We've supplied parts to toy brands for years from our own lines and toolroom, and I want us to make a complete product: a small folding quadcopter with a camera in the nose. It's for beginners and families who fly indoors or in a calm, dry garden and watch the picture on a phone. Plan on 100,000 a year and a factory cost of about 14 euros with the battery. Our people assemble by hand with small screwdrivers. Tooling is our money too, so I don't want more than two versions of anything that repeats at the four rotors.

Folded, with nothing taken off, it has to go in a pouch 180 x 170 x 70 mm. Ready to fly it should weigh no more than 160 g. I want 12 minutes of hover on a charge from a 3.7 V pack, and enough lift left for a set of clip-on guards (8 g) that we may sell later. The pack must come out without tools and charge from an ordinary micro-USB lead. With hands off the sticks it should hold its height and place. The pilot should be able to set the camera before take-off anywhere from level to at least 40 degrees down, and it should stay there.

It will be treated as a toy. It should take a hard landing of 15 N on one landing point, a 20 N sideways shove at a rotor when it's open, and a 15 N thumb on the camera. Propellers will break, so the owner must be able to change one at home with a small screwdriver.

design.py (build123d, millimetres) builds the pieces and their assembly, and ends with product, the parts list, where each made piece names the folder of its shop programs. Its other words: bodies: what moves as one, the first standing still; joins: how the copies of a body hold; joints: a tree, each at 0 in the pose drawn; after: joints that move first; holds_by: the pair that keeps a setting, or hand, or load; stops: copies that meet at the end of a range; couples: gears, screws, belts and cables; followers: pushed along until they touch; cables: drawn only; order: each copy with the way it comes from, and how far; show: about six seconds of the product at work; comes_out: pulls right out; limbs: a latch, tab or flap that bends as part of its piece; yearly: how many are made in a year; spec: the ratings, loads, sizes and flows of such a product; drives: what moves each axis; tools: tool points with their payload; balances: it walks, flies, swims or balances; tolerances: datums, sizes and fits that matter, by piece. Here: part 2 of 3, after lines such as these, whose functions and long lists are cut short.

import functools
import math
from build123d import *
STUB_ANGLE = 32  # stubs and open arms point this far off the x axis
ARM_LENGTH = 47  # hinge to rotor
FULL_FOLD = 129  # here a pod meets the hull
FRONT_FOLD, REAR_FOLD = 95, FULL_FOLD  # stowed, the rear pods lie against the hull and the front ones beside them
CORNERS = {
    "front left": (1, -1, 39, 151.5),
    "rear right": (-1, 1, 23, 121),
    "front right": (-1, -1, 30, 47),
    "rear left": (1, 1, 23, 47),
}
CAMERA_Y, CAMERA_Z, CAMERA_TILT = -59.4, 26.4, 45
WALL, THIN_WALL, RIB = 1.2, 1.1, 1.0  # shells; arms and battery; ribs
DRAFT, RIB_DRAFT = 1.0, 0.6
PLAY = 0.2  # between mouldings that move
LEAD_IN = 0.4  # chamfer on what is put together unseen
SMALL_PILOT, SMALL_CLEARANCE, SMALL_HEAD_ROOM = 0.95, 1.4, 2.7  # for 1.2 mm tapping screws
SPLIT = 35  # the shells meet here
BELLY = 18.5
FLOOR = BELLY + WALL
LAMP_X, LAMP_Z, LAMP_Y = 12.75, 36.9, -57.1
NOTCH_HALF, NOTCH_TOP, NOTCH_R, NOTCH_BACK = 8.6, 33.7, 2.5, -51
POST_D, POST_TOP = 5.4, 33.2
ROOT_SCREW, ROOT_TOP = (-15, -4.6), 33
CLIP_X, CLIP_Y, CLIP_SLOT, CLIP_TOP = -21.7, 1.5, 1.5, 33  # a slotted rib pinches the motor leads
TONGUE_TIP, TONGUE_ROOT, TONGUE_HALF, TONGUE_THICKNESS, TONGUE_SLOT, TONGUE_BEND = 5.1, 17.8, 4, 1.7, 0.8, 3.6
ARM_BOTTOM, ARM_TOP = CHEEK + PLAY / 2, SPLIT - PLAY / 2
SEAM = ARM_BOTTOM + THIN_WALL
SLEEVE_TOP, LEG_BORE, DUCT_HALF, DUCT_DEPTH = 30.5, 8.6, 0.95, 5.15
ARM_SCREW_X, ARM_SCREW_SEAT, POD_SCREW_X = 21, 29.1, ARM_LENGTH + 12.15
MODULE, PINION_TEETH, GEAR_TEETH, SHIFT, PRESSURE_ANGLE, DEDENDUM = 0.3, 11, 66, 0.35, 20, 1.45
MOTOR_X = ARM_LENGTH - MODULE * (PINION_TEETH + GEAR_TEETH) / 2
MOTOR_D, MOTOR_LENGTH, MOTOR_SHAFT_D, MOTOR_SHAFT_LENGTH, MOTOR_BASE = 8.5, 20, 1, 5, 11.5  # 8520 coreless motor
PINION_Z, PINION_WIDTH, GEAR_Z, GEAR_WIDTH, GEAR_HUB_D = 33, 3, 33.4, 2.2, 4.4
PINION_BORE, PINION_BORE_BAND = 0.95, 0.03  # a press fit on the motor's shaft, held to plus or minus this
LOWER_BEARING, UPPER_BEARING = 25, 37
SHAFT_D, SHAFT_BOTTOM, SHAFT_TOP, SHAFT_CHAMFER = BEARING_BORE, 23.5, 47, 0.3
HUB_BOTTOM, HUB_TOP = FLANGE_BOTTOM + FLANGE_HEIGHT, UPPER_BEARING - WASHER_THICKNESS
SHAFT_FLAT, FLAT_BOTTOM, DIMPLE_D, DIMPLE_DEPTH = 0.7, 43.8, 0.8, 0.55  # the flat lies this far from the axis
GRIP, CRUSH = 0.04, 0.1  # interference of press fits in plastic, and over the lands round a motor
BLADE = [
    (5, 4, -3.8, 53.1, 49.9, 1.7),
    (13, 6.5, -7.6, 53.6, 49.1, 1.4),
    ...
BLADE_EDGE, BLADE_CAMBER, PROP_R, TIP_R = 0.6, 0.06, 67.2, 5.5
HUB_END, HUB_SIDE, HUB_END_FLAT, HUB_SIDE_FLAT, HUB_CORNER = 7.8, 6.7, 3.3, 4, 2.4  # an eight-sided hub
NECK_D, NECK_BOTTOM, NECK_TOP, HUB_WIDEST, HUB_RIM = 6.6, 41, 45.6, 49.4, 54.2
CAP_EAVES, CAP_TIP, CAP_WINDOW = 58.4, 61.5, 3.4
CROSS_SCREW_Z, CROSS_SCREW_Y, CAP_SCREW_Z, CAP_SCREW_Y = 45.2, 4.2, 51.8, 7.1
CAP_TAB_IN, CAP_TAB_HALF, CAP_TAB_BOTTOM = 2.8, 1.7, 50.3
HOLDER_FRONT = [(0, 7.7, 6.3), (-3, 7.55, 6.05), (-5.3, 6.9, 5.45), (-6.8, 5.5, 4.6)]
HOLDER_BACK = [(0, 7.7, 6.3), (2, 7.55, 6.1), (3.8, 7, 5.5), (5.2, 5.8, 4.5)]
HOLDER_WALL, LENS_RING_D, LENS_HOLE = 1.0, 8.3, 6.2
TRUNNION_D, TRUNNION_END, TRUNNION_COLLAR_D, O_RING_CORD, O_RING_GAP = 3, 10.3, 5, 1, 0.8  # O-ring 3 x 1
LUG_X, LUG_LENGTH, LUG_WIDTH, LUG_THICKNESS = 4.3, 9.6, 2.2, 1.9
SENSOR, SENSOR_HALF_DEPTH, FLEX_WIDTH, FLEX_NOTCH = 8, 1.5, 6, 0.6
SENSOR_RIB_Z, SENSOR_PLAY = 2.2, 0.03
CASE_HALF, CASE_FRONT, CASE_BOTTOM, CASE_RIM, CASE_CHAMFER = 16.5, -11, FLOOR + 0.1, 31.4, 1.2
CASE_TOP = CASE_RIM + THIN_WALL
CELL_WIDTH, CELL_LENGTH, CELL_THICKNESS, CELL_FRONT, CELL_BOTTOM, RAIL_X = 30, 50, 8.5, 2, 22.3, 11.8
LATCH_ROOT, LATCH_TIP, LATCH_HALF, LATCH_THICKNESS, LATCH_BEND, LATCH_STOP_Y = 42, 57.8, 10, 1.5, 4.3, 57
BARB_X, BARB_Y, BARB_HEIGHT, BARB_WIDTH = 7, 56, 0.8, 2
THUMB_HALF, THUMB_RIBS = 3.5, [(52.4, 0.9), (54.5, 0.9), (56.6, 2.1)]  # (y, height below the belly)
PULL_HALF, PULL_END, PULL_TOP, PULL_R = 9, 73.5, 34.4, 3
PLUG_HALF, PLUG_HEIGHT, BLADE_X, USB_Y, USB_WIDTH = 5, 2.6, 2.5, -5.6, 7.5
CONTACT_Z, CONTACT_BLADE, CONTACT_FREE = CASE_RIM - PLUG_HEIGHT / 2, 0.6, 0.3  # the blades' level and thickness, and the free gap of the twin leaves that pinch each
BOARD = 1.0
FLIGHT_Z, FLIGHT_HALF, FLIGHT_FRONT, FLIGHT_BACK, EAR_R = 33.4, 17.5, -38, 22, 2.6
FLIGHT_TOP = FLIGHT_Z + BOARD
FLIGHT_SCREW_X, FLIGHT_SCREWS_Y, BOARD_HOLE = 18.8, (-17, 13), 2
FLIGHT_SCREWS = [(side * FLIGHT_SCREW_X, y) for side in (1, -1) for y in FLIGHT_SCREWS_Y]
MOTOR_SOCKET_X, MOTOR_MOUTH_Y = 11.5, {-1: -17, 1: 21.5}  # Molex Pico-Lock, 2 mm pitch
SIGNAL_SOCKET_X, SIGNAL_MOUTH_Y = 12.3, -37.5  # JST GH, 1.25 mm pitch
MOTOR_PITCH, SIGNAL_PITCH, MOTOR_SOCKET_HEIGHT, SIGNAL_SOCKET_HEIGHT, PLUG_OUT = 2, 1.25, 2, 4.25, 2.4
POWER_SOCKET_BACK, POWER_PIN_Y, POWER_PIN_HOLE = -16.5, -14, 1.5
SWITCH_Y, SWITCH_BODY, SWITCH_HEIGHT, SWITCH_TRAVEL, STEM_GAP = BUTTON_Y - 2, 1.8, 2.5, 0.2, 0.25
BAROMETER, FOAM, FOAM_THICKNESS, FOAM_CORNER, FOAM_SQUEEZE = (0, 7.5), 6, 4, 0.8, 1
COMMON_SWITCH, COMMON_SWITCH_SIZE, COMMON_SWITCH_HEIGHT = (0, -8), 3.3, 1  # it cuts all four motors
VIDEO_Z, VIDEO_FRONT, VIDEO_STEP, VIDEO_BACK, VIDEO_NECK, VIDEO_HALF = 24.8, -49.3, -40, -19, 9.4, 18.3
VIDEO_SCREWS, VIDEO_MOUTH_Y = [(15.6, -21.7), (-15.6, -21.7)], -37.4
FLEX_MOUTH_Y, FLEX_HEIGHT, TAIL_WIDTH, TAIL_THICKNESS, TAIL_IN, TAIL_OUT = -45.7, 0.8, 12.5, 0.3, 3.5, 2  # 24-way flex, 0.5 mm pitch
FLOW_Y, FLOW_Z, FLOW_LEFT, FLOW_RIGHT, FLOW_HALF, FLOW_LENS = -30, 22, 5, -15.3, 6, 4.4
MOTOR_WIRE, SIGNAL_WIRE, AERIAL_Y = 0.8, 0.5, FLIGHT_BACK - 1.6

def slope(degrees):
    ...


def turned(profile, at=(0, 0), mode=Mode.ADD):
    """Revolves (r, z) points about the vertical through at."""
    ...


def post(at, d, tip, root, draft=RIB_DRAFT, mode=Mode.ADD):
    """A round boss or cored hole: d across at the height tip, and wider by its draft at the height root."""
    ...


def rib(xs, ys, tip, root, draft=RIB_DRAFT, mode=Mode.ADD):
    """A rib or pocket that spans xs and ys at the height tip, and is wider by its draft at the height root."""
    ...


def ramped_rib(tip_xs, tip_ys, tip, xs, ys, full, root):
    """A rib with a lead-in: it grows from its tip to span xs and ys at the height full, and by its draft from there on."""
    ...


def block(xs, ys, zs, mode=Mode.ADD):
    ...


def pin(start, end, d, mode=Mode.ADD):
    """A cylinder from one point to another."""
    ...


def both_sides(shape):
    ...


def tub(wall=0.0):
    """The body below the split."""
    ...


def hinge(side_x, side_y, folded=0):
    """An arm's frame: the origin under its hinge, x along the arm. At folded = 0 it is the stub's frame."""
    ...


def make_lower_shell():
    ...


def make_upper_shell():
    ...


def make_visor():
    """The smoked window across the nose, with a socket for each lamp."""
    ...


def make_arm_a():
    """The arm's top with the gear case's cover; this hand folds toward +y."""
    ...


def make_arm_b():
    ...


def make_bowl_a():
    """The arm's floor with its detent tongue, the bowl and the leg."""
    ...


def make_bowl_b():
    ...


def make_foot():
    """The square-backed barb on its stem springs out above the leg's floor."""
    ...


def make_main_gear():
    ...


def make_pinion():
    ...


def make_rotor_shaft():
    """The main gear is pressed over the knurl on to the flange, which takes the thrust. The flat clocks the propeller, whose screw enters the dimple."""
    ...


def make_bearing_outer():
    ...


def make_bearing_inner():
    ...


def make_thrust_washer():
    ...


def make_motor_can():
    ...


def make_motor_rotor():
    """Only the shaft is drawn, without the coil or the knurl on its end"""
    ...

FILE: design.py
# ================================================================ propellers
def hub_plan(z, inset=0.0, size=1.0):
    """The eight-sided outline of hub and cap."""
    end, side = HUB_END - inset, HUB_SIDE - inset
    end_flat, side_flat = HUB_END_FLAT - 0.4 * inset, HUB_SIDE_FLAT - 0.4 * inset
    quarter = [(end, end_flat), (side_flat, side)]
    half = [*quarter, *((-x, y) for x, y in quarter[::-1])]
    with BuildSketch(Plane.XY.offset(z)) as plan:
        Polygon(*[(size * sign * x, size * sign * y) for sign in (1, -1) for x, y in half], align=None)
        fillet(plan.vertices(), size * (HUB_CORNER - inset / 2))
    return plan.sketch


def camber_line(row, rise=0.0, edge_rise=0.0):
    """Leading edge, crown and trailing edge of a blade's section, as (y, z)."""
    _, lead, trail, lead_z, trail_z, _ = row
    crown = (lead_z + trail_z) / 2 + BLADE_CAMBER * (lead - trail)
    return (lead, lead_z + edge_rise), ((lead + trail) / 2, crown + rise), (trail, trail_z + edge_rise)


@functools.cache
def blade():
    tip = BLADE[-1]
    with BuildPart() as body:
        for row in BLADE:
            upper, lower = (camber_line(row, side * row[5] / 2, side * BLADE_EDGE / 2) for side in (1, -1))
            with BuildSketch(Plane.YZ.offset(row[0])):
                with BuildLine():
                    ThreePointArc(*upper)
                    Line(upper[2], lower[2])
                    ThreePointArc(*lower[::-1])
                    Line(lower[0], upper[0])
                make_face()
        loft()
        # the tip is square at the trailing edge and swept round at the leading edge
        with BuildSketch(Plane.XY.offset(NECK_TOP)):
            with BuildLine():
                sweep_in = TangentArc((PROP_R, tip[1] - TIP_R), (PROP_R - TIP_R, tip[1] + 1.4), tangent=(0, 1))
                Polyline(sweep_in @ 1, (PROP_R - TIP_R, 12), (PROP_R + 5, 12), (PROP_R + 5, -12), (PROP_R, -12), sweep_in @ 0)
            make_face()
        extrude(amount=12, mode=Mode.SUBTRACT)
    return body.part


@functools.cache
def hub_cup(wall=1.0):
    """The room in the hub, which takes the cap's tabs."""
    with BuildPart() as cup:
        loft([hub_plan(SHAFT_TOP + wall, 0, 0.41 + 0.15 * (1 - wall)), hub_plan(HUB_WIDEST + 0.6 * wall, wall + 0.12), hub_plan(HUB_RIM + 0.5, wall + 0.05)], ruled=True)
    return cup.part


def hub_screw_holes(side):
    """A cap screw on each side, and the cross screw on -y."""
    with BuildPart() as holes:
        if side < 0:
            pin((0, -SHAFT_FLAT, CROSS_SCREW_Z), (0, -12, CROSS_SCREW_Z), SMALL_PILOT)
        pin((0, side * (HUB_SIDE - 1.6), CAP_SCREW_Z), (0, side * 12, CAP_SCREW_Z), SMALL_CLEARANCE)
    return holes.part


@functools.cache
def make_propeller_ccw():
    with BuildPart() as propeller:
        loft([hub_plan(NECK_TOP, 0, 0.4), hub_plan(HUB_WIDEST), hub_plan(HUB_RIM, 0.05)], ruled=True)
        post((0, 0), NECK_D, NECK_BOTTOM, NECK_TOP + 1.5)
        # flats for the screw heads
        pad = CROSS_SCREW_Y - 0.15  # the cross screw's point bears before its head does
        rib((-1.5, 1.5), (-pad, pad), CROSS_SCREW_Z - 1.6, HUB_WIDEST - 1)
        loft([Pos(0, 0, z) * Face.make_rect(3.6, 2 * y) for z, y in ((HUB_WIDEST - 2.5, pad), (HUB_WIDEST, CAP_SCREW_Y + 0.03), (HUB_RIM, CAP_SCREW_Y - 0.03))], ruled=True)
        add([blade(), blade().rotate(Axis.Z, 180)])
        add(hub_cup(), mode=Mode.SUBTRACT)
        with BuildPart(mode=Mode.SUBTRACT):  # a blind bore that sits on the shaft's end, with a ramp to its flat
            bore, flat, start = SHAFT_D / 2 + 0.02, SHAFT_FLAT + 0.02, FLAT_BOTTOM + 0.1
            turned([(0, NECK_BOTTOM), (bore + 0.3, NECK_BOTTOM), (bore, NECK_BOTTOM + LEAD_IN), (bore, SHAFT_TOP), (0, SHAFT_TOP)])
            with BuildSketch(Plane.YZ):
                Polygon((-bore - 0.1, start - 0.1), (-flat, start + LEAD_IN), (-flat, SHAFT_TOP + 1), (-bore - 0.1, SHAFT_TOP + 1), align=None)
            extrude(amount=SHAFT_D, both=True, mode=Mode.SUBTRACT)
        add([hub_screw_holes(1), hub_screw_holes(-1)], mode=Mode.SUBTRACT)
    return propeller.part


def make_propeller_cw():
    with BuildPart() as propeller:
        add(mirror(make_propeller_ccw(), Plane.XZ, mode=Mode.PRIVATE))
    return propeller.part


@functools.cache
def cap_body(wall=0.0):
    with BuildPart() as body:
        loft([hub_plan(HUB_RIM - wall / 2, wall + 0.05), hub_plan(CAP_EAVES - 0.65 * wall, wall + 0.12), hub_plan(CAP_TIP - 1.1 * wall, 0, 0.08)], ruled=True)
    return body.part


def cap_screw_holes(side):
    with BuildPart() as hole:
        pin((0, side * (CAP_TAB_IN - 0.5), CAP_SCREW_Z), (0, side * 12, CAP_SCREW_Z), SMALL_PILOT)
    return hole.part


@functools.cache
def make_cap():
    """A faceted cap with a window toward each blade; its two tabs are screwed inside the hub."""
    grown = (HUB_RIM - CAP_TAB_BOTTOM) * slope(RIB_DRAFT)
    with BuildPart() as tabs:
        for side in (1, -1):
            rib((-CAP_TAB_HALF, CAP_TAB_HALF), (side * CAP_TAB_IN, side * (HUB_SIDE - 1.2)), CAP_TAB_BOTTOM, HUB_RIM)
            half, inner = CAP_TAB_HALF + grown, CAP_TAB_IN - grown
            rib((-half, half), (side * inner, side * (HUB_SIDE - 0.6)), HUB_RIM, CAP_TIP)
    with BuildPart() as cap:
        add(cap_body())
        add(cap_body(1.0) - tabs.part, mode=Mode.SUBTRACT)
        add(split(tabs.part, Plane.XY.offset(HUB_RIM), Keep.BOTTOM, mode=Mode.PRIVATE))
        add([*cap_windows(), cap_screw_holes(1), cap_screw_holes(-1)], mode=Mode.SUBTRACT)
    return cap.part


def cap_windows():
    with BuildPart() as window:
        rib((HUB_END - 1.5, HUB_END + 2), (-CAP_WINDOW / 2, CAP_WINDOW / 2), CAP_TIP, HUB_RIM - 1)
    return both_sides(window.part)


# ================================================================ camera (origin on the tilt axis)
@functools.cache
def holder_body(front, wall=0.0):
    rows = [list(row) for row in (HOLDER_FRONT if front else HOLDER_BACK)]
    way = -1 if front else 1
    if wall:
        rows = [[y - way * wall * k / 3, a - wall, b - wall * (1 - k / 12)] for k, (y, a, b) in enumerate(rows)]
        rows[0][0] = -way * 0.3
    with BuildPart() as body:
        for y, a, b in rows:
            with BuildSketch(Plane.XZ.offset(-y)):
                Ellipse(a, b)
        loft()
    return body.part


@functools.cache
def make_camera_front():
    face, shoulder = HOLDER_FRONT[-1][0], NOTCH_HALF - O_RING_GAP
    with BuildPart() as ribs:  # four ribs hold the square sensor level
        near, far = SENSOR / 2 + SENSOR_PLAY, HOLDER_FRONT[0][1]
        for z in (SENSOR_RIB_Z, -SENSOR_RIB_Z):
            zs = (z - WALL / 2, z + WALL / 2)
            ramped_rib((near + LEAD_IN, far), zs, 0, (near, far), zs, LEAD_IN, -face)
    with BuildPart() as front:
        add(holder_body(True))
        add(holder_body(True, HOLDER_WALL) - both_sides(ribs.part.rotate(Axis.X, 90)), mode=Mode.SUBTRACT)
        with BuildSketch():  # trunnion
            Polygon((6.8, 0), (6.8, TRUNNION_COLLAR_D / 2), (shoulder, TRUNNION_COLLAR_D / 2), (shoulder, TRUNNION_D / 2), (TRUNNION_END - 0.3, TRUNNION_D / 2), (TRUNNION_END, TRUNNION_D / 2 - 0.3), (TRUNNION_END, 0), align=None)
        add(both_sides(revolve(axis=Axis.X, mode=Mode.PRIVATE)))
        with BuildSketch():  # lens opening
            Polygon((0, face), (LENS_RING_D / 2, face), (LENS_HOLE / 2, face + 0.45), (LENS_HOLE / 2, face + 2), (0, face + 2), align=None)
        revolve(axis=Axis.Y, mode=Mode.SUBTRACT)
    return front.part


@functools.cache
def make_camera_back():
    """Closes the holder, presses on the sensor and carries the two stop lugs; the flex leaves by a notch in its rim."""
    back = HOLDER_BACK[-1][0]
    with BuildPart() as ribs:
        for side in (1, -1):
            block((side * 2.8, side * (2.8 + WALL)), (SENSOR_HALF_DEPTH, back), (-7, 7))
    with BuildPart() as cover:
        add(holder_body(False))
        add(holder_body(False, HOLDER_WALL) - ribs.part, mode=Mode.SUBTRACT)
        for side in (1, -1):
            for y, more in ((LUG_LENGTH, 0), (back - 0.5, 0.1)):
                with BuildSketch(Plane.XZ.offset(-y)):
                    with Locations((side * LUG_X, 0)):
                        Rectangle(LUG_WIDTH + more, LUG_THICKNESS + more)
            loft(ruled=True)
            pin((side * 5.6, 0, 0), (side * 9, 0, 0), TRUNNION_COLLAR_D + 0.1, Mode.SUBTRACT)
        block((-FLEX_WIDTH / 2 - PLAY, FLEX_WIDTH / 2 + PLAY), (0, FLEX_NOTCH), (0, 8), Mode.SUBTRACT)
    return cover.part


def make_camera_module():
    shoulder = HOLDER_FRONT[-1][0] + HOLDER_WALL
    with BuildPart() as module:
        Box(SENSOR, 2 * SENSOR_HALF_DEPTH, SENSOR)
        with BuildSketch():
            r = LENS_HOLE / 2 - 0.04
            with BuildLine():
                Polyline((1.3, shoulder - 0.1), (2, shoulder - 0.1), (2.2, shoulder - 0.5), (r, shoulder - 0.5), (r, shoulder), (3.5, shoulder), (3.5, 0), (0, 0), (0, shoulder - 0.45))
                TangentArc((0, shoulder - 0.45), (1.3, shoulder - 0.1), tangent=(1, 0))
            make_face()
        revolve(axis=Axis.Y)
    return module.part


def make_o_ring():
    with BuildPart() as ring:
        Torus((TRUNNION_D + O_RING_CORD) / 2, O_RING_CORD / 2)
    return ring.part


# ================================================================ battery
def case_plan(z, inset, set_back=0.0):
    """The battery's outline, with the corners of its nose chamfered."""
    half, front, corner = CASE_HALF - inset, CASE_FRONT + inset + set_back, CASE_CHAMFER - 2 * inset * slope(22.5) / math.sqrt(2)
    with BuildSketch(Plane.XY.offset(z)) as plan:
        Polygon((corner - half, front), (half - corner, front), (half, front + corner), (half, 75), (-half, 75), (-half, front + corner), align=None)
    return plan.sketch


@functools.cache
def case_body(wall=0.0):
    """The battery's case; its nose is chamfered to find the bay, and its end is flush with the tail."""
    lean, chin = (CASE_RIM - CASE_BOTTOM) * slope(RIB_DRAFT), CASE_CHAMFER - wall / 2
    with BuildPart() as body:
        loft([case_plan(CASE_BOTTOM + wall, wall + lean + 0.01, chin), case_plan(CASE_BOTTOM + wall + chin, wall + lean - 0.01), case_plan(CASE_RIM + wall / 2, wall)], ruled=True)
        add(tub(wall), mode=Mode.INTERSECT)
    return body.part


def case_notches():
    """Openings for the plug and the charging socket."""
    with BuildPart() as notches:
        block((-PLUG_HALF - 0.1, PLUG_HALF + 0.1), (CASE_FRONT - 2, CASE_FRONT + 2), (CASE_RIM - PLUG_HEIGHT, CASE_RIM + 1))
        block((CASE_HALF - 2, CASE_HALF + 2), (USB_Y - USB_WIDTH / 2 - 0.1, USB_Y + USB_WIDTH / 2 + 0.1), (CASE_RIM - PLUG_HEIGHT, CASE_RIM + 1))
    return notches.part


@functools.cache
def make_battery_case():
    floor, ledge = CASE_BOTTOM + THIN_WALL, CASE_RIM - PLUG_HEIGHT - 0.8
    with BuildPart() as half:
        rib((RAIL_X, RAIL_X + WALL), (CELL_FRONT - 0.5, CELL_FRONT + CELL_LENGTH + 0.5), CELL_BOTTOM, CASE_BOTTOM)  # rail under the cell
        rib((-1, RAIL_X + RIB / 2), (LATCH_ROOT - 2, LATCH_ROOT - 0.1), CELL_BOTTOM - 0.3, CASE_BOTTOM)  # stiffens the latch's root
        for y in (CELL_FRONT - RIB - 0.2, CELL_FRONT + CELL_LENGTH + 0.2):
            rib((RAIL_X - 0.3, CASE_HALF), (y, y + RIB), CASE_RIM - 3, CASE_BOTTOM)  # stops for the cell
        rib((12, CASE_HALF), (USB_Y - RIB / 2, USB_Y + RIB / 2), ledge, CASE_BOTTOM)  # ledge for the board
        rib((12, 12 + THIN_WALL), (CELL_FRONT - 3.1, CELL_FRONT - 0.6), CASE_RIM - 2, CASE_BOTTOM)  # backs the board against the plug's push
    with BuildPart() as case:
        add(case_body())
        add(case_body(THIN_WALL) - both_sides(half.part), mode=Mode.SUBTRACT)
        add(case_notches(), mode=Mode.SUBTRACT)
        # the latch: a thickened tongue in the floor with two barbs and a ribbed thumb pad, whose last rib stays proud of the belly when it is pressed
        rib((-LATCH_HALF - 0.2, LATCH_HALF + 0.2), (LATCH_ROOT - 1, LATCH_TIP + 0.2), CASE_BOTTOM + LATCH_THICKNESS, floor - 0.1)
        with BuildSketch(Plane.XY.offset(CASE_BOTTOM).shift_origin((0, LATCH_ROOT, CASE_BOTTOM))):
            Rectangle(2 * (LATCH_HALF + TONGUE_SLOT), LATCH_TIP - LATCH_ROOT + TONGUE_SLOT, align=(Align.CENTER, Align.MIN))
            Rectangle(2 * LATCH_HALF, LATCH_TIP - LATCH_ROOT, align=(Align.CENTER, Align.MIN), mode=Mode.SUBTRACT)
        extrude(amount=LATCH_THICKNESS, mode=Mode.SUBTRACT)
        with BuildSketch(Plane.YZ.offset(BARB_X), Plane.YZ.offset(-BARB_X)):
            Polygon((BARB_Y - 2.6, CASE_BOTTOM), (BARB_Y - 0.5, CASE_BOTTOM - BARB_HEIGHT), (BARB_Y, CASE_BOTTOM - BARB_HEIGHT), (BARB_Y, CASE_BOTTOM), align=None)
        extrude(amount=BARB_WIDTH / 2, both=True)
        for y, height in THUMB_RIBS:
            rib((-THUMB_HALF, THUMB_HALF), (y, y + RIB), BELLY - height, CASE_BOTTOM)
    return case.part


def pull_plan(z, inset, front):
    with BuildSketch(Plane.XY.offset(z)) as plan:
        with Locations((0, front)):
            Rectangle(2 * (PULL_HALF - inset), PULL_END - inset - front, align=(Align.CENTER, Align.MIN))
        fillet(plan.vertices().group_by(Axis.Y)[-1], PULL_R - inset)
    return plan.sketch


@functools.cache
def make_battery_lid():
    with BuildPart() as lip:  # fills the top of the opening in the tail
        rib((-CASE_HALF + 0.3, CASE_HALF - 0.3), (50, 75), SPLIT - PLAY, CASE_TOP - 0.5, DRAFT)
        outline, lean = case_body().faces().sort_by(Axis.Z)[-1], slope(DRAFT)
        extrude(outline, 5, dir=(0, -lean, 1), mode=Mode.INTERSECT)
        extrude(Pos(0, -1.8) * outline, 5, dir=(0, lean, 1), mode=Mode.SUBTRACT)
    with BuildPart() as pull:  # a cupped lip for the forefinger, over the thumb on the latch
        tail, grown = outline.bounding_box().max.Y, (PULL_TOP - CASE_RIM) * lean
        loft([pull_plan(CASE_RIM, 0, tail - 1.6), pull_plan(PULL_TOP, grown, tail - 1.6 + grown)], ruled=True)
        loft([pull_plan(CASE_TOP, WALL + 0.1, tail + 0.3), pull_plan(PULL_TOP, WALL + 0.1 - grown, tail + 0.3 - grown)], ruled=True, mode=Mode.SUBTRACT)
    with BuildPart() as lid:
        extrude(outline, 2, dir=(0, -lean, 1))
        loft([case_plan(CASE_RIM - 0.1, 0.025), case_plan(CASE_TOP - 0.5, 0.04), case_plan(CASE_TOP, 0.05, CASE_CHAMFER)], ruled=True, mode=Mode.INTERSECT)
        add([lip.part, pull.part])
        stop = CASE_BOTTOM + LATCH_THICKNESS + (LATCH_STOP_Y - LATCH_ROOT) * slope(LATCH_BEND)
        rib((-THUMB_HALF, THUMB_HALF), (LATCH_STOP_Y - RIB, LATCH_STOP_Y), stop, CASE_RIM)  # stops the latch short of the cell
        inside = CASE_HALF - THIN_WALL - 0.08
        for side in (1, -1):  # ribs that locate it in the case
            block((side * inside, side * (inside - RIB)), (CELL_FRONT + 1, CELL_FRONT + CELL_LENGTH - 1), (CASE_RIM - 0.45, CASE_RIM))
            block((side * 6, side * 10.5), (CASE_FRONT + THIN_WALL + 0.08, CASE_FRONT + THIN_WALL + 0.08 + RIB), (CASE_RIM - 1.5, CASE_RIM))
    return lid.part


def make_cell():
    with BuildPart() as cell:
        block((-CELL_WIDTH / 2, CELL_WIDTH / 2), (CELL_FRONT, CELL_FRONT + CELL_LENGTH), (CELL_BOTTOM, CELL_BOTTOM + CELL_THICKNESS))
        fillet(cell.edges().filter_by(Axis.Y), 2)
    return cell.part


def make_protection_board():
    """Protection and charging circuit with the two-pole plug and a micro-USB socket."""
    top = CASE_RIM - PLUG_HEIGHT
    with BuildPart() as board:
        block((-15.2, 15.2), (CASE_FRONT + THIN_WALL + 0.1, CELL_FRONT - 3.2), (top - 0.8, top))
        chamfer(board.edges().filter_by(Axis.Z).group_by(Axis.Y)[0], 0.6)
        block((-PLUG_HALF, PLUG_HALF), (CASE_FRONT, CASE_FRONT + 6), (top, CASE_RIM))
        # USB Micro-B receptacle: its mouth is 6.9 x 1.85
        block((CASE_HALF - 5.2, CASE_HALF - 0.1), (USB_Y - USB_WIDTH / 2, USB_Y + USB_WIDTH / 2), (top, CASE_RIM - 0.1))
        block((CASE_HALF - 4, CASE_HALF), (USB_Y - 3.45, USB_Y + 3.45), (top + 0.3, top + 2.15), Mode.SUBTRACT)
        block((-12, -8), (-7, -3), (top, top + 1.1))
        for side in (1, -1):
            block((side * BLADE_X - 1.6, side * BLADE_X + 1.6), (CASE_FRONT, CASE_FRONT + 5), (top + 0.5, top + 2.1), Mode.SUBTRACT)
        # twin sprung leaves with a lead-in pinch each blade from above and below; they are drawn solid, as the blade spreads them
        with BuildSketch(Plane.YZ.offset(BLADE_X), Plane.YZ.offset(-BLADE_X)):
            for way in (1, -1):
                root, crest = CONTACT_Z + way * 0.9, CONTACT_Z + way * (CONTACT_BLADE - GRIP) / 2
                Polygon((CASE_FRONT + 0.5, root), (CASE_FRONT + 2, crest), (CASE_FRONT + 4, crest), (CASE_FRONT + 4, root), align=None)
        extrude(amount=0.8, both=True)
    return board.part


# ================================================================ boards and plugs
def flight_outline():
    with BuildSketch() as outline:
        with Locations((0, (FLIGHT_FRONT + FLIGHT_BACK) / 2)):
            RectangleRounded(2 * FLIGHT_HALF, FLIGHT_BACK - FLIGHT_FRONT, 1)
        with Locations(*[(0, y) for y in FLIGHT_SCREWS_Y]):
            SlotCenterToCenter(2 * FLIGHT_SCREW_X, 2 * EAR_R)
        fillet([v for v in outline.vertices() if abs(abs(v.X) - FLIGHT_HALF) < 0.01 and FLIGHT_FRONT + 2 < v.Y < FLIGHT_BACK - 2], 1)
    return outline.sketch


def make_flight_board():
    with BuildPart() as board:
        extrude(flight_outline(), BOARD)
        with Locations(*[(*at, BOARD) for at in FLIGHT_SCREWS]):
            Hole(BOARD_HOLE / 2)
        with Locations((BLADE_X, POWER_PIN_Y, BOARD), (-BLADE_X, POWER_PIN_Y, BOARD)):
            Hole(POWER_PIN_HOLE / 2)
    return board.part


def video_outline():
    right = [(VIDEO_NECK, VIDEO_FRONT), (VIDEO_NECK, VIDEO_STEP), (VIDEO_HALF, VIDEO_STEP), (VIDEO_HALF, VIDEO_BACK)]
    with BuildSketch() as outline:
        Polygon(*right, *((-x, y) for x, y in right[::-1]), align=None)
        fillet(outline.vertices(), 0.6)
    return outline.sketch


def make_video_board():
    with BuildPart() as board:
        extrude(video_outline(), BOARD)
        with Locations(*[(*at, BOARD) for at in VIDEO_SCREWS]):
            Hole(BOARD_HOLE / 2)
    return board.part


def socket(width, depth, height, plug_width, plug_height, plug_in):
    """A side-entry socket that stands on z = 0 with its mouth at y = 0, facing -y, and a key slot in its roof."""
    with BuildPart() as body:
        block((-width / 2, width / 2), (0, depth), (0, height))
        block((-plug_width / 2, plug_width / 2), (0, plug_in), ((height - plug_height) / 2, (height + plug_height) / 2), Mode.SUBTRACT)
        block((-0.8, 0.8), (0, plug_in), (height / 2, height), Mode.SUBTRACT)
    return body.part


def plug(height, plug_width, plug_height, plug_in):
    with BuildPart() as body:
        half = (plug_width + GRIP) / 2
        block((-half, half), (-PLUG_OUT, plug_in), ((height - plug_height) / 2, (height + plug_height) / 2))
        block((-0.7, 0.7), (-PLUG_OUT, plug_in - 0.5), (height / 2, height - 0.1))
    return body.part


MOTOR_PLUG, SIGNAL_PLUG = (MOTOR_SOCKET_HEIGHT, 6, 1.4, 4.6), (SIGNAL_SOCKET_HEIGHT, 6.25, 2.9, 3.2)


def make_motor_socket():
    return socket(8, 7, *MOTOR_PLUG)


def make_motor_plug():
    return plug(*MOTOR_PLUG)


def make_signal_socket():
    return socket(8.25, 4.05, *SIGNAL_PLUG)


def make_signal_plug():
    return plug(*SIGNAL_PLUG)


def make_flex_socket():
    """Stands on z = 0 with its mouth at y = 0, facing -y."""
    with BuildPart() as body:
        block((-7.55, 7.55), (0, 5.6), (0, 2))
        block((-TAIL_WIDTH / 2 - 0.04, TAIL_WIDTH / 2 + 0.04), (0, TAIL_IN), (FLEX_HEIGHT - TAIL_THICKNESS / 2 + 0.01, FLEX_HEIGHT + TAIL_THICKNESS / 2 - 0.01), Mode.SUBTRACT)
    return body.part


def make_flex_tail():
    """The stiffened end of the camera's flex."""
    with BuildPart() as tail:
        block((-TAIL_WIDTH / 2, TAIL_WIDTH / 2), (-TAIL_OUT, TAIL_IN), (FLEX_HEIGHT - TAIL_THICKNESS / 2, FLEX_HEIGHT + TAIL_THICKNESS / 2))
    return tail.part


def make_battery_socket():
    """Two blades in a block that hangs under the flight board."""
    with BuildPart() as body:
        block((-PLUG_HALF, PLUG_HALF), (POWER_SOCKET_BACK, CASE_FRONT - PLAY), (CONTACT_Z - 1.6, FLIGHT_Z))
        for side in (1, -1):
            block((side * BLADE_X - 1.1, side * BLADE_X + 1.1), (CASE_FRONT - PLAY, CASE_FRONT + 4.3), (CONTACT_Z - CONTACT_BLADE / 2, CONTACT_Z + CONTACT_BLADE / 2))
            post((side * BLADE_X, POWER_PIN_Y), POWER_PIN_HOLE - 0.2, FLIGHT_TOP + 0.6, FLIGHT_Z, 0)
    return body.part


def make_switch():
    with BuildPart() as switch:
        block((-2.1, 2.1), (-1.6, 1.6), (0, SWITCH_BODY))
        post((0, 0), 2.3, 0.8, SWITCH_BODY, 0, Mode.SUBTRACT)
    return switch.part


def make_switch_plunger():
    with BuildPart() as plunger:
        post((0, 0), 2.2, SWITCH_HEIGHT, 0.8 + SWITCH_TRAVEL, 0)
    return plunger.part


def make_barometer():
    with BuildPart() as sensor:
        block((-1.25, 1.25), (-1, 1), (0, 0.15))
        block((-1.15, 1.15), (-0.9, 0.9), (0.15, 0.95))
        post((0.6, 0.3), 0.3, 0.7, 1, 0, Mode.SUBTRACT)
    return sensor.part


def make_common_switch():
    """The transistor in the common return of the four motors."""
    half = COMMON_SWITCH_SIZE / 2
    with BuildPart() as switch:
        block((-half, half), (-half, half), (0, COMMON_SWITCH_HEIGHT))
    return switch.part


def make_barometer_foam():
    """Open-cell foam, stuck by its top to the upper shell, which squeezes its bare underside over the barometer: the port breathes, but feels no draught."""
    with BuildPart() as pad:
        with BuildSketch():
            RectangleRounded(FOAM, FOAM, FOAM_CORNER)
        extrude(amount=FOAM_THICKNESS)
    return pad.part


def make_flow_sensor():
    with BuildPart() as sensor:
        block((FLOW_RIGHT, FLOW_LEFT), (-FLOW_HALF, FLOW_HALF), (FLOW_Z, FLOW_Z + 0.8))
        block((-3, 3), (-3, 3), (FLOOR + 0.3, FLOW_Z))
        post((0, 0), FLOW_LENS, BELLY + 0.3, FLOW_Z, 0)
        post((0, 0), 2, BELLY + 0.6, BELLY, 40, Mode.SUBTRACT)
        block((-10, -6), (-2, 2), (FLOW_Z - 0.9, FLOW_Z))
    return sensor.part


def make_lamp():
    with BuildPart() as lamp:
        block((-1.5, 1.5), (-0.25, 0.25), (-4, 0))
        post((0, 0), 3.8, 1, 0, 0)
        post((0, 0), 3, 3.66, 1, 0)
        with Locations((0, 0, 3.66)):
            Sphere(1.5)
    return lamp.part


def tapping_screw(d, length):
    """Pan head with a cross recess; the head bears on z = 0."""
    head, high = 0.95 * d, 0.83 * d
    with BuildPart() as screw:
        turned([(0, -length), (0.09 * d, -length), (d / 2, 0.8 * d - length), (d / 2, 0), (head, 0), (head, 0.55 * high), (0.68 * head, high), (0, high)])
        with BuildSketch(Plane.XZ, Plane.YZ):
            Polygon((-0.5 * d, high), (-0.15 * d, 0.3 * high), (0.15 * d, 0.3 * high), (0.5 * d, high), align=None)
        extrude(amount=0.1 * d, both=True, mode=Mode.SUBTRACT)
    return screw.part

# ================================================================ places
ARMS = [hinge(x, y, folded) for x, y, folded, _ in CORNERS.values()]
STUBS = [hinge(x, y) for x, y, _, _ in CORNERS.values()]
HANDS = [-x * y for x, y, _, _ in CORNERS.values()]  # +1: the arm folds anticlockwise and its propeller turns clockwise
GEARS = [arm * Pos(ARM_LENGTH, 0) for arm in ARMS]
MOTORS = [arm * Pos(MOTOR_X, 0) for arm in ARMS]
ROTORS = [Location(gear.position, (0, 0, corner[3])) for gear, corner in zip(GEARS, CORNERS.values())]
SHAFTS = [rotor * Rot(0, 0, 90 + 90 * hand) for rotor, hand in zip(ROTORS, HANDS)]  # the flat and the cross screw lie on -y
CAMERA = Pos(0, CAMERA_Y, CAMERA_Z)
MOTOR_SOCKETS = [Location((x * MOTOR_SOCKET_X, MOTOR_MOUTH_Y[y], FLIGHT_TOP), (0, 0, 90 + 90 * y)) for x, y, _, _ in CORNERS.values()]
# video, lamps and flow sensor on the flight board; then the one on the video board
SIGNAL_SOCKETS = [*(Pos(k * SIGNAL_SOCKET_X, SIGNAL_MOUTH_Y, FLIGHT_TOP) for k in (1, 0, -1)), Pos(SIGNAL_SOCKET_X + 1, VIDEO_MOUTH_Y, VIDEO_Z + BOARD)]
FLEX_SOCKET = Pos(0, FLEX_MOUTH_Y, VIDEO_Z + BOARD)
FROM_BELOW = Rot(180, 0, 0)

if __name__ == "__main__":
    screw_17x5, screw_12x4 = tapping_screw(1.7, 5), tapping_screw(1.2, 4)
    arm_b, bowl_b, propeller_cw, foot, shaft = make_arm_b(), make_bowl_b(), make_propeller_cw(), make_foot(), make_rotor_shaft()
    can, motor_rotor, outer, inner, washer = make_motor_can(), make_motor_rotor(), make_bearing_outer(), make_bearing_inner(), make_thrust_washer()
    motor_socket, motor_plug, signal_socket, signal_plug = make_motor_socket(), make_motor_plug(), make_signal_socket(), make_signal_plug()
    reverse_can, reverse_rotor, o_ring, lamp = make_motor_can(), make_motor_rotor(), make_o_ring(), make_lamp()
    assembly = Compound(children=[
        Location() * make_lower_shell(),  # Lower shell-1
        Location() * make_upper_shell(),  # Upper shell-1
        Location() * make_visor(),  # Visor-1
        *[Location((side * LAMP_X, LAMP_Y, LAMP_Z), (90, 0, 0)) * lamp for side in (1, -1)],  # Lamp
        *[stub * Pos(0, 0, POST_TOP + THIN_WALL) * screw_17x5 for stub in STUBS],  # Hinge screw
        *[stub * Pos(ROOT_SCREW[0], hand * ROOT_SCREW[1], ROOT_TOP - THIN_WALL) * FROM_BELOW * screw_17x5 for stub, hand in zip(STUBS, HANDS)],  # Shell screw
        *[arm * make_arm_a() for arm in ARMS[:2]],  # Arm A
        *[arm * arm_b for arm in ARMS[2:]],  # Arm B
        *[arm * make_bowl_a() for arm in ARMS[:2]],  # Pod bowl A
        *[arm * bowl_b for arm in ARMS[2:]],  # Pod bowl B
        *[arm * Pos(ARM_SCREW_X, 0, ARM_SCREW_SEAT) * FROM_BELOW * screw_12x4 for arm in ARMS],  # Arm screw
        *[arm * Pos(POD_SCREW_X, 0, ARM_BOTTOM - 0.1) * FROM_BELOW * screw_17x5 for arm in ARMS],  # Pod screw
        *[motor * foot for motor in MOTORS],  # Foot
        *[motor * Pos(0, 0, MOTOR_BASE) * can for motor in MOTORS[:2]],  # Motor can
        *[motor * Pos(0, 0, MOTOR_BASE) * motor_rotor for motor in MOTORS[:2]],  # Motor rotor
        *[motor * Pos(0, 0, MOTOR_BASE) * reverse_can for motor in MOTORS[2:]],  # Reverse motor can
        *[motor * Pos(0, 0, MOTOR_BASE) * reverse_rotor for motor in MOTORS[2:]],  # Reverse motor rotor
        *[motor * make_pinion() for motor in MOTORS],  # Pinion
        *[gear * Rot(0, 0, 180 / GEAR_TEETH) * make_main_gear() for gear in GEARS],  # Main gear
        *[place * shaft for place in SHAFTS],  # Rotor shaft
        *[gear * Pos(0, 0, z) * outer for z in (LOWER_BEARING, UPPER_BEARING) for gear in GEARS],  # Bearing outer ring
        *[gear * Pos(0, 0, z) * inner for z in (LOWER_BEARING, UPPER_BEARING) for gear in GEARS],  # Bearing inner ring
        *[gear * Pos(0, 0, HUB_TOP) * washer for gear in GEARS],  # Thrust washer
        *[rotor * propeller_cw for rotor in ROTORS[:2]],  # Propeller CW
        *[rotor * make_propeller_ccw() for rotor in ROTORS[2:]],  # Propeller CCW
        *[rotor * make_cap() for rotor in ROTORS],  # Cap
        *[place * Location((0, -CROSS_SCREW_Y, CROSS_SCREW_Z), (90, 0, 0)) * screw_12x4 for place in SHAFTS],  # Cross screw
        *[rotor * Location((0, side * CAP_SCREW_Y, CAP_SCREW_Z), (-90 * side, 0, 0)) * screw_12x4 for side in (1, -1) for rotor in ROTORS],  # Cap screw
        CAMERA * make_camera_front(),  # Camera front-1
        CAMERA * make_camera_back(),  # Camera back-1
        CAMERA * make_camera_module(),  # Camera module-1
        *[CAMERA * Location((side * (NOTCH_HALF - O_RING_GAP / 2), 0, 0), (0, 90, 0)) * o_ring for side in (1, -1)],  # Friction ring
        Pos(0, 0, FLIGHT_Z) * make_flight_board(),  # Flight board-1
        Pos(0, 0, VIDEO_Z) * make_video_board(),  # Video board-1
        *[Pos(*at, z) * screw_17x5 for places, z in ((FLIGHT_SCREWS, FLIGHT_TOP), (VIDEO_SCREWS, VIDEO_Z + BOARD)) for at in places],  # Board screw
        *[place * motor_socket for place in MOTOR_SOCKETS],  # Motor socket
        *[place * motor_plug for place in MOTOR_SOCKETS],  # Motor plug
        *[place * signal_socket for place in SIGNAL_SOCKETS],  # Signal socket
        *[place * signal_plug for place in SIGNAL_SOCKETS],  # Signal plug
        FLEX_SOCKET * make_flex_socket(),  # Flex socket-1
        FLEX_SOCKET * make_flex_tail(),  # Flex tail-1
        Location() * make_battery_socket(),  # Battery socket-1
        Pos(0, SWITCH_Y, FLIGHT_TOP) * make_switch(),  # Power switch-1
        Pos(0, SWITCH_Y, FLIGHT_TOP) * make_switch_plunger(),  # Switch plunger-1
        Pos(*BAROMETER, FLIGHT_TOP) * make_barometer(),  # Barometer-1
        Pos(*COMMON_SWITCH, FLIGHT_TOP) * make_common_switch(),  # Common switch-1
        Pos(*BAROMETER, FLIGHT_TOP) * make_barometer_foam(),  # Barometer foam-1
        Pos(0, FLOW_Y) * make_flow_sensor(),  # Flow sensor-1
        Location() * make_battery_case(),  # Battery case-1
        Location() * make_battery_lid(),  # Battery lid-1
        Location() * make_cell(),  # Cell-1
        Location() * make_protection_board(),  # Protection board-1
    ])


# ================================================================ wiring
def point(place, x, y, z):
    return (place * Pos(x, y, z)).position


def lead(d, colour, corners, bend=None):
    """A wire along straight runs that are joined by round bends; corners are (body, point)."""
    points = [Vector(p) for _, p in corners]
    ways = [(b - a).normalized() for a, b in zip(points, points[1:])]
    through = [(corners[0][0], points[0], ways[0])]
    for (body, _), at, before, after in zip(corners[1:], points[1:], ways, ways[1:]):
        reach = (bend or 3.1 * d) * slope(before.get_angle(after) / 2)
        through += [(body, p, way) for p, way in ((at - before * reach, before), (at + after * reach, after)) if (p - through[-1][1]).length > 0.3]
    through.append((corners[-1][0], points[-1], ways[-1]))
    return {"d": d, "finish": f"{colour} plastic", "through": [[body, [round(v, 3) for v in p], [round(v, 3) for v in way]] for body, p, way in through]}


def motor_lead(k, name, pole):
    """From the motor's base up the leg, along the arm, round the hinge post, in a loose wave below the split to the stub's clip, and on to its plug."""
    arm, stub, hand, apart = ARMS[k], STUBS[k], HANDS[k], pole * MOTOR_WIRE / 2
    duct, level, plug_z = MOTOR_X - DUCT_DEPTH + 0.45, 32.2, MOTOR_SOCKET_HEIGHT / 2
    in_arm = [(MOTOR_X + 0.3, 0, MOTOR_BASE), (MOTOR_X + 0.3, 0, 8.7), (duct, 0, 8.7), (duct, 0, level), (26.5, 0, level), (22, 4.3, level), (8, 4.3, level), (0, 5.1, level)]
    in_stub = [(-8.5, -1.4, level), (-12.5, 0.5, 26.9), (-16.3, 3.8, 35), (CLIP_X + 2, CLIP_Y, 29.5), (CLIP_X - 2, CLIP_Y, 29.5), (-28, CLIP_Y, FLIGHT_TOP + plug_z)]
    side_x, side_y = CORNERS[name][:2]
    plug_end = point(MOTOR_SOCKETS[k], -side_x * side_y * pole * MOTOR_PITCH / 2, -PLUG_OUT, plug_z)
    corners = [(f"arm {name}", point(arm, x, hand * (y + apart), z)) for x, y, z in in_arm]
    corners += [("frame", point(stub, x, hand * (y + apart), z)) for x, y, z in in_stub]
    last = corners[-1][1]
    turn_in = Vector(plug_end.X, last.Y - side_y * abs(last.X - plug_end.X) * slope(STUB_ANGLE), plug_end.Z)
    colour = {(1, -1): "red", (1, 1): "blue", (-1, 1): "white", (-1, -1): "black"}[hand, pole]
    return lead(MOTOR_WIRE, colour, [*corners, ("frame", turn_in), ("frame", plug_end)])


def signal_pin(socket_number, pin_number):
    return point(SIGNAL_SOCKETS[socket_number], (pin_number - 1.5) * SIGNAL_PITCH, -PLUG_OUT, SIGNAL_SOCKET_HEIGHT / 2)


def looped_lead(colour, start, end, loop_y):
    return lead(SIGNAL_WIRE, colour, [("frame", p) for p in (start, (start.X, loop_y, start.Z), (end.X, loop_y, end.Z), end)], 2.4)


def lamp_lead(pin_number):
    end = signal_pin(1, pin_number)
    side, outer = (1 if pin_number > 1 else -1), pin_number in (0, 3)
    start = Vector(side * (LAMP_X + (1.25 if outer else -1.25)), LAMP_Y + 4, LAMP_Z)
    lag = 0.8 if outer else 0
    corners = (start, (start.X, -50.4 + lag, LAMP_Z), (end.X, -43.5 + lag, end.Z), end)
    return lead(SIGNAL_WIRE, "red" if pin_number % 2 == 0 else "black", [("frame", p) for p in corners])


# Supply: one 3.7 V lithium cell (3.0 to 4.2 V, 30 A), through its protection board (cut-off at 15 A) and the two 20 A blades to the flight board.
#   VBAT  3.7 V, 5.1 A in hover and 9 A at most: the motors, each by a CSD16327Q3 low-side switch (22 A) with a 10 milliohm shunt and a 3 A flyback diode,
#         a 6.5 A plug and two AWG 26 leads; and the two lamps, by four leads and an AO3400A of their own, which blinks them for binding and a low cell.
#   VCAM  3.7 V, 0.6 A, switched by an AO3401A: the video board (on USART2) and the flow sensor (on USART1), each by four leads.
#   +3V3  3.3 V, 0.4 A, on the video board from an AP2112K, which an MT3608 step-up feeds with 3.7 V however the cell sags: Wi-Fi, and the camera with its 2.8 and 1.2 V regulators.
#   +3V0  3.0 V, 40 mA, from an AP2127K: processor, radio, inertial sensor and barometer, all on the flight board.
# The processor reads each shunt in every pulse. It starts the motors softly, holds each to 5.6 A, and cuts all four when one takes over 3 A for 0.2 s, as a caught rotor does.
# Red and white motor leads are plus; the two kinds of motor turn opposite ways on the same polarity.
# The power switch wakes the processor and puts it to sleep; pull-down resistors hold the motors off. There is no brake or encoder.
# The common switch, a fifth CSD16327Q3, stands between the four shunts and the cell's minus. A two-stage diode pump feeds its gate from pulses that the flight loop makes one at a time, not a timer;
# without them the gate drains within 50 ms, whether the processor's pin sticks high or low. The processor reads the drop across this switch too, and takes it off the shunts' readings; 10 kilohm resistors guard those inputs.
# It stops the pulses on a stall, and when a motor draws current with its own switch off.
# The far ends of the two aerials are free.
CORES = ("red", "black", "yellow", "white")
FLEX_END = point(FLEX_SOCKET, 0, -TAIL_OUT, FLEX_HEIGHT)
cables = [
    *[motor_lead(k, name, pole) for k, name in enumerate(CORNERS) for pole in (1, -1)],
    *[looped_lead(colour, signal_pin(0, n), signal_pin(3, n), -45.5) for n, colour in enumerate(CORES)],
    *[looped_lead(colour, signal_pin(2, n), Vector(signal_pin(2, n).X, FLOW_Y - FLOW_HALF, FLOW_Z + 0.4), -43.5) for n, colour in enumerate(CORES)],
    *[lamp_lead(n) for n in range(4)],
    *[lead(1.3, colour, [("battery", (x, CELL_FRONT, 28.4)), ("battery", (x, CELL_FRONT - 3.2, 28.4))]) for x, colour in ((4, "red"), (-4, "black"))],
    # the camera's flat flex has a fold of slack for the tilt, and comes down to its tail behind the sweep of the stop lugs
    lead(0.15, "orange", [
        *(("camera", point(CAMERA, 0, y, z)) for y, z in ((FLEX_NOTCH / 2, SENSOR / 2), (FLEX_NOTCH / 2, 7.2), (3, 7.2))),
        *(("frame", (0, y, z)) for y, z in ((-55, 38.3), (FLEX_END.Y - 1.1, 38.3), (FLEX_END.Y - 1.1, FLEX_END.Z))),
        ("frame", FLEX_END),
    ], 0.7),
    # the two wire aerials
    lead(0.6, "white", [("frame", (0, AERIAL_Y, FLIGHT_TOP)), ("frame", (0, AERIAL_Y, 38)), ("frame", (0, AERIAL_Y + 28, 38))]),
    lead(0.6, "grey", [("frame", (-5, -21.5, VIDEO_Z + BOARD + 2.6)), ("frame", (-5, -21.5, 31.2)), ("frame", (-21.2, -21.5, 31.2)), ("frame", (-21.2, -21.5, 38.6 - 3)), ("frame", (-17, -21.5, 39.5))]),
]

# ================================================================ product
NAMES = list(CORNERS)
NUMBERS = range(1, 5)
ARM_COPIES = ["Arm A-1", "Arm A-2", "Arm B-1", "Arm B-2"]
BOWL_COPIES = ["Pod bowl A-1", "Pod bowl A-2", "Pod bowl B-1", "Pod bowl B-2"]
PROPELLER_COPIES = ["Propeller CW-1", "Propeller CW-2", "Propeller CCW-1", "Propeller CCW-2"]
MOTOR_COPIES = {n: (f"{kind} can-{k}", f"{kind} rotor-{k}") for n, kind, k in zip(NUMBERS, ("Motor", "Motor", "Reverse motor", "Reverse motor"), (1, 2, 1, 2))}
EACH = list(zip(NUMBERS, NAMES, ARM_COPIES, BOWL_COPIES, PROPELLER_COPIES))
FOLDS = {name: FRONT_FOLD if corner[1] < 0 else REAR_FOLD for name, corner in CORNERS.items()}
OPEN = {name: -corner[2] for name, corner in CORNERS.items()}
FOLDED = {name: FOLDS[name] + OPEN[name] for name in NAMES}
AT_HULL = {name: FULL_FOLD + OPEN[name] for name in NAMES}
NEIGHBOUR = {"front left": "rear left", "rear left": "front left", "front right": "rear right", "rear right": "front right"}
UP, DOWN = [0, 0, 1], [0, 0, -1]
BLACK, BEARING = "#17191b plastic", "miniature ball bearing MR52ZZ 2 x 5 x 2.5"
MOTOR_RPM = 50000
MOTOR, REVERSE_MOTOR = (f"coreless brushed motor 8520 with knurled shaft, 3.7 V 1.8 A, {MOTOR_RPM} rpm, {way} seen on its shaft, {colours} leads"
                        for way, colours in (("anticlockwise", "red and blue"), ("clockwise", "white and black")))
SWITCH = "tactile switch SKRPABE010, 4.2 x 3.2 x 2.5, 1.6 N, 0.2 travel"


def rotor_turn(name, fold, heading, turns=0):
    """How far a rotor turns for its blades to lie along heading while its arm's joint stands at fold."""
    hand = HANDS[NAMES.index(name)]
    return round(hand * (CORNERS[name][3] + hand * fold - heading) % 180 + 360 * turns, 1)


def along_arm(name):
    side_x, side_y, folded, _ = CORNERS[name]
    return rotor_turn(name, 0, side_x * side_y * (STUB_ANGLE - folded))


def out_of_the_way(name, turns=0):
    """With its arm open, the blades stand clear of the neighbour's swing."""
    return rotor_turn(name, OPEN[name], 18 * HANDS[NAMES.index(name)], turns)


def stowed(name, fold, turns):
    """The blades lie along the hull, parallel to the folded rear arm."""
    return rotor_turn(name, fold, CORNERS[name][0] * (STUB_ANGLE - REAR_FOLD), turns)


def moulded(folder, material="ABS", finish=BLACK):
    return {"folder": folder, "material": material, "finish": finish}


def bought(name, material, finish, grams):
    return {"bought": name, "material": material, "finish": finish, "grams": grams}


def direction(place, x, y, z):
    return [round(v, 4) for v in point(place, x, y, z) - place.position]


def put(*copies, way=UP, travel=30):
    return {"put": list(copies), "from": way, "travel": travel}


def first(*copies):
    return {"put": list(copies)}


def arm_steps(n, name, arm, pod, _):
    return [
        {"group": f"motor {name}", "steps": [first(*MOTOR_COPIES[n]), put(f"Pinion-{n}", travel=6)]},
        {"group": f"wheel {name}", "steps": [first(f"Rotor shaft-{n}"), put(f"Main gear-{n}", travel=20), put(f"Thrust washer-{n}", travel=13)]},
        {"group": f"cover {name}", "steps": [first(arm), put(f"Bearing outer ring-{n + 4}", f"Bearing inner ring-{n + 4}", way=DOWN, travel=14)]},
        {"group": f"arm {name}", "steps": [
            first(pod),
            put(f"Bearing outer ring-{n}", f"Bearing inner ring-{n}", travel=10),
            put(f"@motor {name}", travel=22),
            put(f"@wheel {name}", travel=16),
            put(f"@cover {name}", travel=22),
            put(f"Arm screw-{n}", f"Pod screw-{n}", way=DOWN, travel=20),
            put(f"Foot-{n}", way=DOWN, travel=6),
        ]},
    ]


def propeller_steps(n, name, arm, pod, propeller):
    rotor = ROTORS[n - 1]
    return [
        {"group": f"propeller {name}", "steps": [
            first(propeller),
            put(f"Cap-{n}", travel=10),
            put(f"Cap screw-{n}", way=direction(rotor, 0, 1, 0), travel=8),
            put(f"Cap screw-{n + 4}", way=direction(rotor, 0, -1, 0), travel=8),
        ]},
        put(f"@propeller {name}", travel=20),
        put(f"Cross screw-{n}", way=direction(SHAFTS[n - 1], 0, -1, 0), travel=12),
    ]


FRONTS, REARS = ("front left", "front right"), ("rear left", "rear right")
product = {
    "name": "Folding camera quadcopter",
    "yearly": 100000,
    "balances": True,
    "pieces": {
        "Lower shell": moulded("lower_shell", "PC/ABS"),
        "Upper shell": moulded("upper_shell", "PC/ABS"),
        "Visor": moulded("visor", "PC", "#08090a plastic"),
        "Arm A": moulded("arm_a"),
        "Arm B": moulded("arm_b"),
        "Pod bowl A": moulded("pod_bowl_a"),
        "Pod bowl B": moulded("pod_bowl_b"),
        "Foot": moulded("foot", "TPE", "black rubber"),
        "Pinion": moulded("pinion", "PA6", "white plastic"),
        "Main gear": moulded("main_gear", "acetal (POM)", "white plastic"),
        "Rotor shaft": {"folder": "rotor_shaft", "material": "stainless steel 304", "finish": "stainless steel"},
        "Propeller CW": moulded("propeller_cw", finish="#26282c plastic"),
        "Propeller CCW": moulded("propeller_ccw", finish="#26282c plastic"),
        "Cap": moulded("cap", finish="#26282c plastic"),
        "Camera front": moulded("camera_front"),
        "Camera back": moulded("camera_back"),
        "Battery case": moulded("battery_case"),
        "Battery lid": moulded("battery_lid"),
        "Flight board": {"folder": "flight_board", "material": "FR4", "finish": "green"},
        "Video board": {"folder": "video_board", "material": "FR4", "finish": "green"},
        "Barometer foam": {"folder": "barometer_foam", "material": "foam", "finish": "dark grey foam"},
        # one mesh reverses the turn: the anticlockwise motors sit in arms A under the clockwise propellers, the reverse ones in arms B
        "Motor can": bought(MOTOR, "steel", "nickel", 4.9),
        "Motor rotor": bought(MOTOR, "steel", "steel", 0.14),
        "Reverse motor can": bought(REVERSE_MOTOR, "steel", "nickel", 4.9),
        "Reverse motor rotor": bought(REVERSE_MOTOR, "steel", "steel", 0.14),
        "Bearing outer ring": bought(BEARING, "steel", "steel", 0.13),
        "Bearing inner ring": bought(BEARING, "steel", "steel", 0.06),
        "Thrust washer": bought("shim washer 2.1 x 3.2 x 0.3", "steel", "steel", 0.01),
        "Camera module": bought("camera module 8 x 8, 2 megapixels, 120 degree lens, 24-way flex 40 long", "PC", "#050507 plastic", 0.6),
        "Flex tail": bought("stiffened end of the camera's flex, 24 ways at 0.5 mm", "PET", "orange plastic", 0.03),
        "Flex socket": bought("Hirose flex socket FH12-24S-0.5SH", "PA6", "ivory plastic", 0.25),
        "Flow sensor": bought("optical flow sensor module with lens, 3.7 V 20 mA, serial", "FR4", "black plastic", 0.8),
        "Cell": bought("lithium polymer cell 853050, 3.7 V 1200 mAh 25C", "aluminium", "aluminium", 24),
        "Protection board": bought("1S protection and charging board, cut-off at 15 A, charges at 0.7 A, with thermistor, micro-USB socket and "
                                   f"2-pole 20 A plug with twin leaves for {CONTACT_BLADE} blades, {CONTACT_FREE} apart when free", "FR4", "black plastic", 1.4),
        "Battery socket": bought("2-pole blade connector, 5 mm pitch, 20 A", "PA6", "black plastic", 0.6),
        "Motor socket": bought("Molex Pico-Lock 2.0 socket 205338-0002, 6.5 A", "PA6", "black plastic", 0.16),
        "Motor plug": bought("Molex Pico-Lock 2.0 plug 205341-0202, 6.5 A", "PA6", "black plastic", 0.1),
        "Signal socket": bought("JST GH socket SM04B-GHS-TB, 1 A", "PA6", "ivory plastic", 0.17),
        "Signal plug": bought("JST GH plug GHR-04V-S, 1 A", "PA6", "white plastic", 0.1),
        "Barometer": bought("barometric pressure sensor BMP280, 3 V", "steel", "nickel", 0.015),
        "Common switch": bought("power transistor CSD16327Q3, 22 A, 3.3 x 3.3 x 1", "PA6", "black plastic", 0.04),
        "Power switch": bought(SWITCH, "PA6", "steel", 0.06),
        "Switch plunger": bought(SWITCH, "PA6", "black plastic", 0.01),
        "Lamp": {"bought": "LED 3"},
        "Friction ring": {"bought": "ORING 3x1"},
        "Hinge screw": {"bought": "TAPPING 1.7x5", "finish": "blackened steel"},
        "Shell screw": {"bought": "TAPPING 1.7x5", "finish": "blackened steel"},
        "Pod screw": {"bought": "TAPPING 1.7x5", "finish": "blackened steel"},
        "Arm screw": {"bought": "TAPPING 1.2x4", "finish": "nickel"},
        "Board screw": {"bought": "TAPPING 1.7x5", "finish": "blackened steel"},
        "Cross screw": {"bought": "TAPPING 1.2x4", "finish": "nickel"},
        "Cap screw": {"bought": "TAPPING 1.2x4", "finish": "nickel"},
    },
    "tolerances": {"Pinion": {"datums": [[MOTOR_SHAFT_D, 0, PINION_Z]], "features": [{"at": [0, 0, PINION_Z + PINION_WIDTH / 2], "size": [-PINION_BORE_BAND, PINION_BORE_BAND]}]}},
    "bodies": {
        "frame": ["Lower shell-1", "Upper shell-1"],
        **{f"arm {name}": [arm, pod, f"Arm screw-{n}", f"Pod screw-{n}", f"Foot-{n}", MOTOR_COPIES[n][0], f"Bearing outer ring-{n}", f"Bearing outer ring-{n + 4}"] for n, name, arm, pod, _ in EACH},
        **{f"rotor {name}": [f"Rotor shaft-{n}", f"Main gear-{n}", f"Thrust washer-{n}", f"Bearing inner ring-{n}", f"Bearing inner ring-{n + 4}", propeller,
                             f"Cap-{n}", f"Cross screw-{n}", f"Cap screw-{n}", f"Cap screw-{n + 4}"] for n, name, _, _, propeller in EACH},
        **{f"motor {name}": [MOTOR_COPIES[n][1], f"Pinion-{n}"] for n, name, *_ in EACH},
        "camera": ["Camera front-1", "Camera back-1", "Camera module-1", "Friction ring-1", "Friction ring-2"],
        "battery": ["Battery case-1", "Battery lid-1", "Cell-1", "Protection board-1"],
        "plunger": ["Switch plunger-1"],
    },
    "joins": [
        *[join for n, _, arm, pod, _ in EACH for join in (
            [MOTOR_COPIES[n][0], pod, "press"],
            [f"Pinion-{n}", MOTOR_COPIES[n][1], "press"],
            [f"Main gear-{n}", f"Rotor shaft-{n}", "press"],
            [f"Bearing outer ring-{n}", pod, "press"],
            [f"Bearing outer ring-{n + 4}", arm, "press"],
            [f"Bearing inner ring-{n}", f"Rotor shaft-{n}", "press"],  # both inner rings are a finger-tight push fit, drawn size on size
            [f"Bearing inner ring-{n + 4}", f"Rotor shaft-{n}", "press"],
            [f"Foot-{n}", pod, "snap"],
            [f"Motor socket-{n}", "Flight board-1", "solder"],
            [f"Motor plug-{n}", f"Motor socket-{n}", "press"],  # it is also latched
            [f"Signal socket-{n}", "Flight board-1" if n < 4 else "Video board-1", "solder"],
            [f"Signal plug-{n}", f"Signal socket-{n}", "press"],  # it is also latched
        )],
        ["Battery socket-1", "Flight board-1", "solder"],
        ["Power switch-1", "Flight board-1", "solder"],
        ["Barometer-1", "Flight board-1", "solder"],
        ["Common switch-1", "Flight board-1", "solder"],
        ["Barometer foam-1", "Upper shell-1", "glue"],
        ["Flex socket-1", "Video board-1", "solder"],
        ["Flex tail-1", "Flex socket-1", "press"],  # the socket's flip lock squeezes it
        ["Flow sensor-1", "Lower shell-1", "glue"],
        ["Visor-1", "Lower shell-1", "glue"],
        ["Lamp-1", "Visor-1", "glue"],
        ["Lamp-2", "Visor-1", "glue"],
        ["Camera back-1", "Camera front-1", "glue"],
        ["Camera module-1", "Camera front-1", "glue"],
        ["Battery lid-1", "Battery case-1", "glue"],
        ["Cell-1", "Battery case-1", "glue"],  # double-sided tape
    ],
    "joints": [
        *[{"name": f"fold {name}", "type": "hinge", "on": "frame", "moves": f"arm {name}", "at": point(ARMS[n - 1], 0, 0, SEAM + 2), "axis": [0, 0, HANDS[n - 1]],
           "range": [OPEN[name], AT_HULL[name]], "holds_by": [pod, "Lower shell-1"],
           "after": {f"fold {NEIGHBOUR[name]}": OPEN[NEIGHBOUR[name]], f"rotor {NEIGHBOUR[name]}": out_of_the_way(NEIGHBOUR[name]), f"rotor {name}": along_arm(name)}} for n, name, _, pod, _ in EACH],
        *[{"name": f"rotor {name}", "type": "hinge", "on": f"arm {name}", "moves": f"rotor {name}", "at": point(GEARS[n - 1], 0, 0, UPPER_BEARING + 1), "axis": [0, 0, -HANDS[n - 1]],
           "after": {f"fold {name}": OPEN[name], f"fold {NEIGHBOUR[name]}": OPEN[NEIGHBOUR[name]]}} for n, name, *_ in EACH],
        *[{"name": f"motor {name}", "type": "hinge", "on": f"arm {name}", "moves": f"motor {name}", "at": point(MOTORS[n - 1], 0, 0, MOTOR_BASE + MOTOR_LENGTH / 2), "axis": [0, 0, -HANDS[n - 1]]} for n, name, *_ in EACH],
        {"name": "camera tilt", "type": "hinge", "on": "frame", "moves": "camera", "at": [0, CAMERA_Y, CAMERA_Z], "axis": [1, 0, 0], "range": [0, CAMERA_TILT], "holds_by": ["Friction ring-1", "Lower shell-1"]},
        {"name": "battery", "type": "slide", "on": "frame", "moves": "battery", "at": [0, 25, 25], "axis": [0, 1, 0], "range": [0, 80], "comes_out": True, "after": {"battery latch": LATCH_BEND}},
        # a finger bends the round tongue of the deck, whose stem closes its gap and pushes the plunger; only the plunger moves here
        {"name": "switch", "type": "slide", "on": "frame", "moves": "plunger", "at": [0, SWITCH_Y, FLIGHT_TOP + SWITCH_BODY], "axis": DOWN, "range": [0, SWITCH_TRAVEL]},
    ],
    "limbs": [
        *[{"name": f"detent {name}", "of": pod, "box": [[TONGUE_TIP - 0.1, -TONGUE_HALF - 0.1, ARM_BOTTOM - 1], [TONGUE_ROOT, TONGUE_HALF + 0.1, ARM_BOTTOM + TONGUE_THICKNESS + 0.1]],
           "at": point(ARMS[n - 1], TONGUE_ROOT, 0, ARM_BOTTOM + TONGUE_THICKNESS / 2), "axis": direction(ARMS[n - 1], 0, 1, 0), "range": [0, TONGUE_BEND]} for n, name, _, pod, _ in EACH],
        {"name": "battery latch", "of": "Battery case-1", "box": [[-LATCH_HALF - 0.2, LATCH_ROOT, BELLY - 2.5], [LATCH_HALF + 0.2, LATCH_TIP + 0.2, CASE_BOTTOM + LATCH_THICKNESS + 0.1]],
         "at": [0, LATCH_ROOT, CASE_BOTTOM + LATCH_THICKNESS / 2], "axis": [1, 0, 0], "range": [0, LATCH_BEND]},
    ],
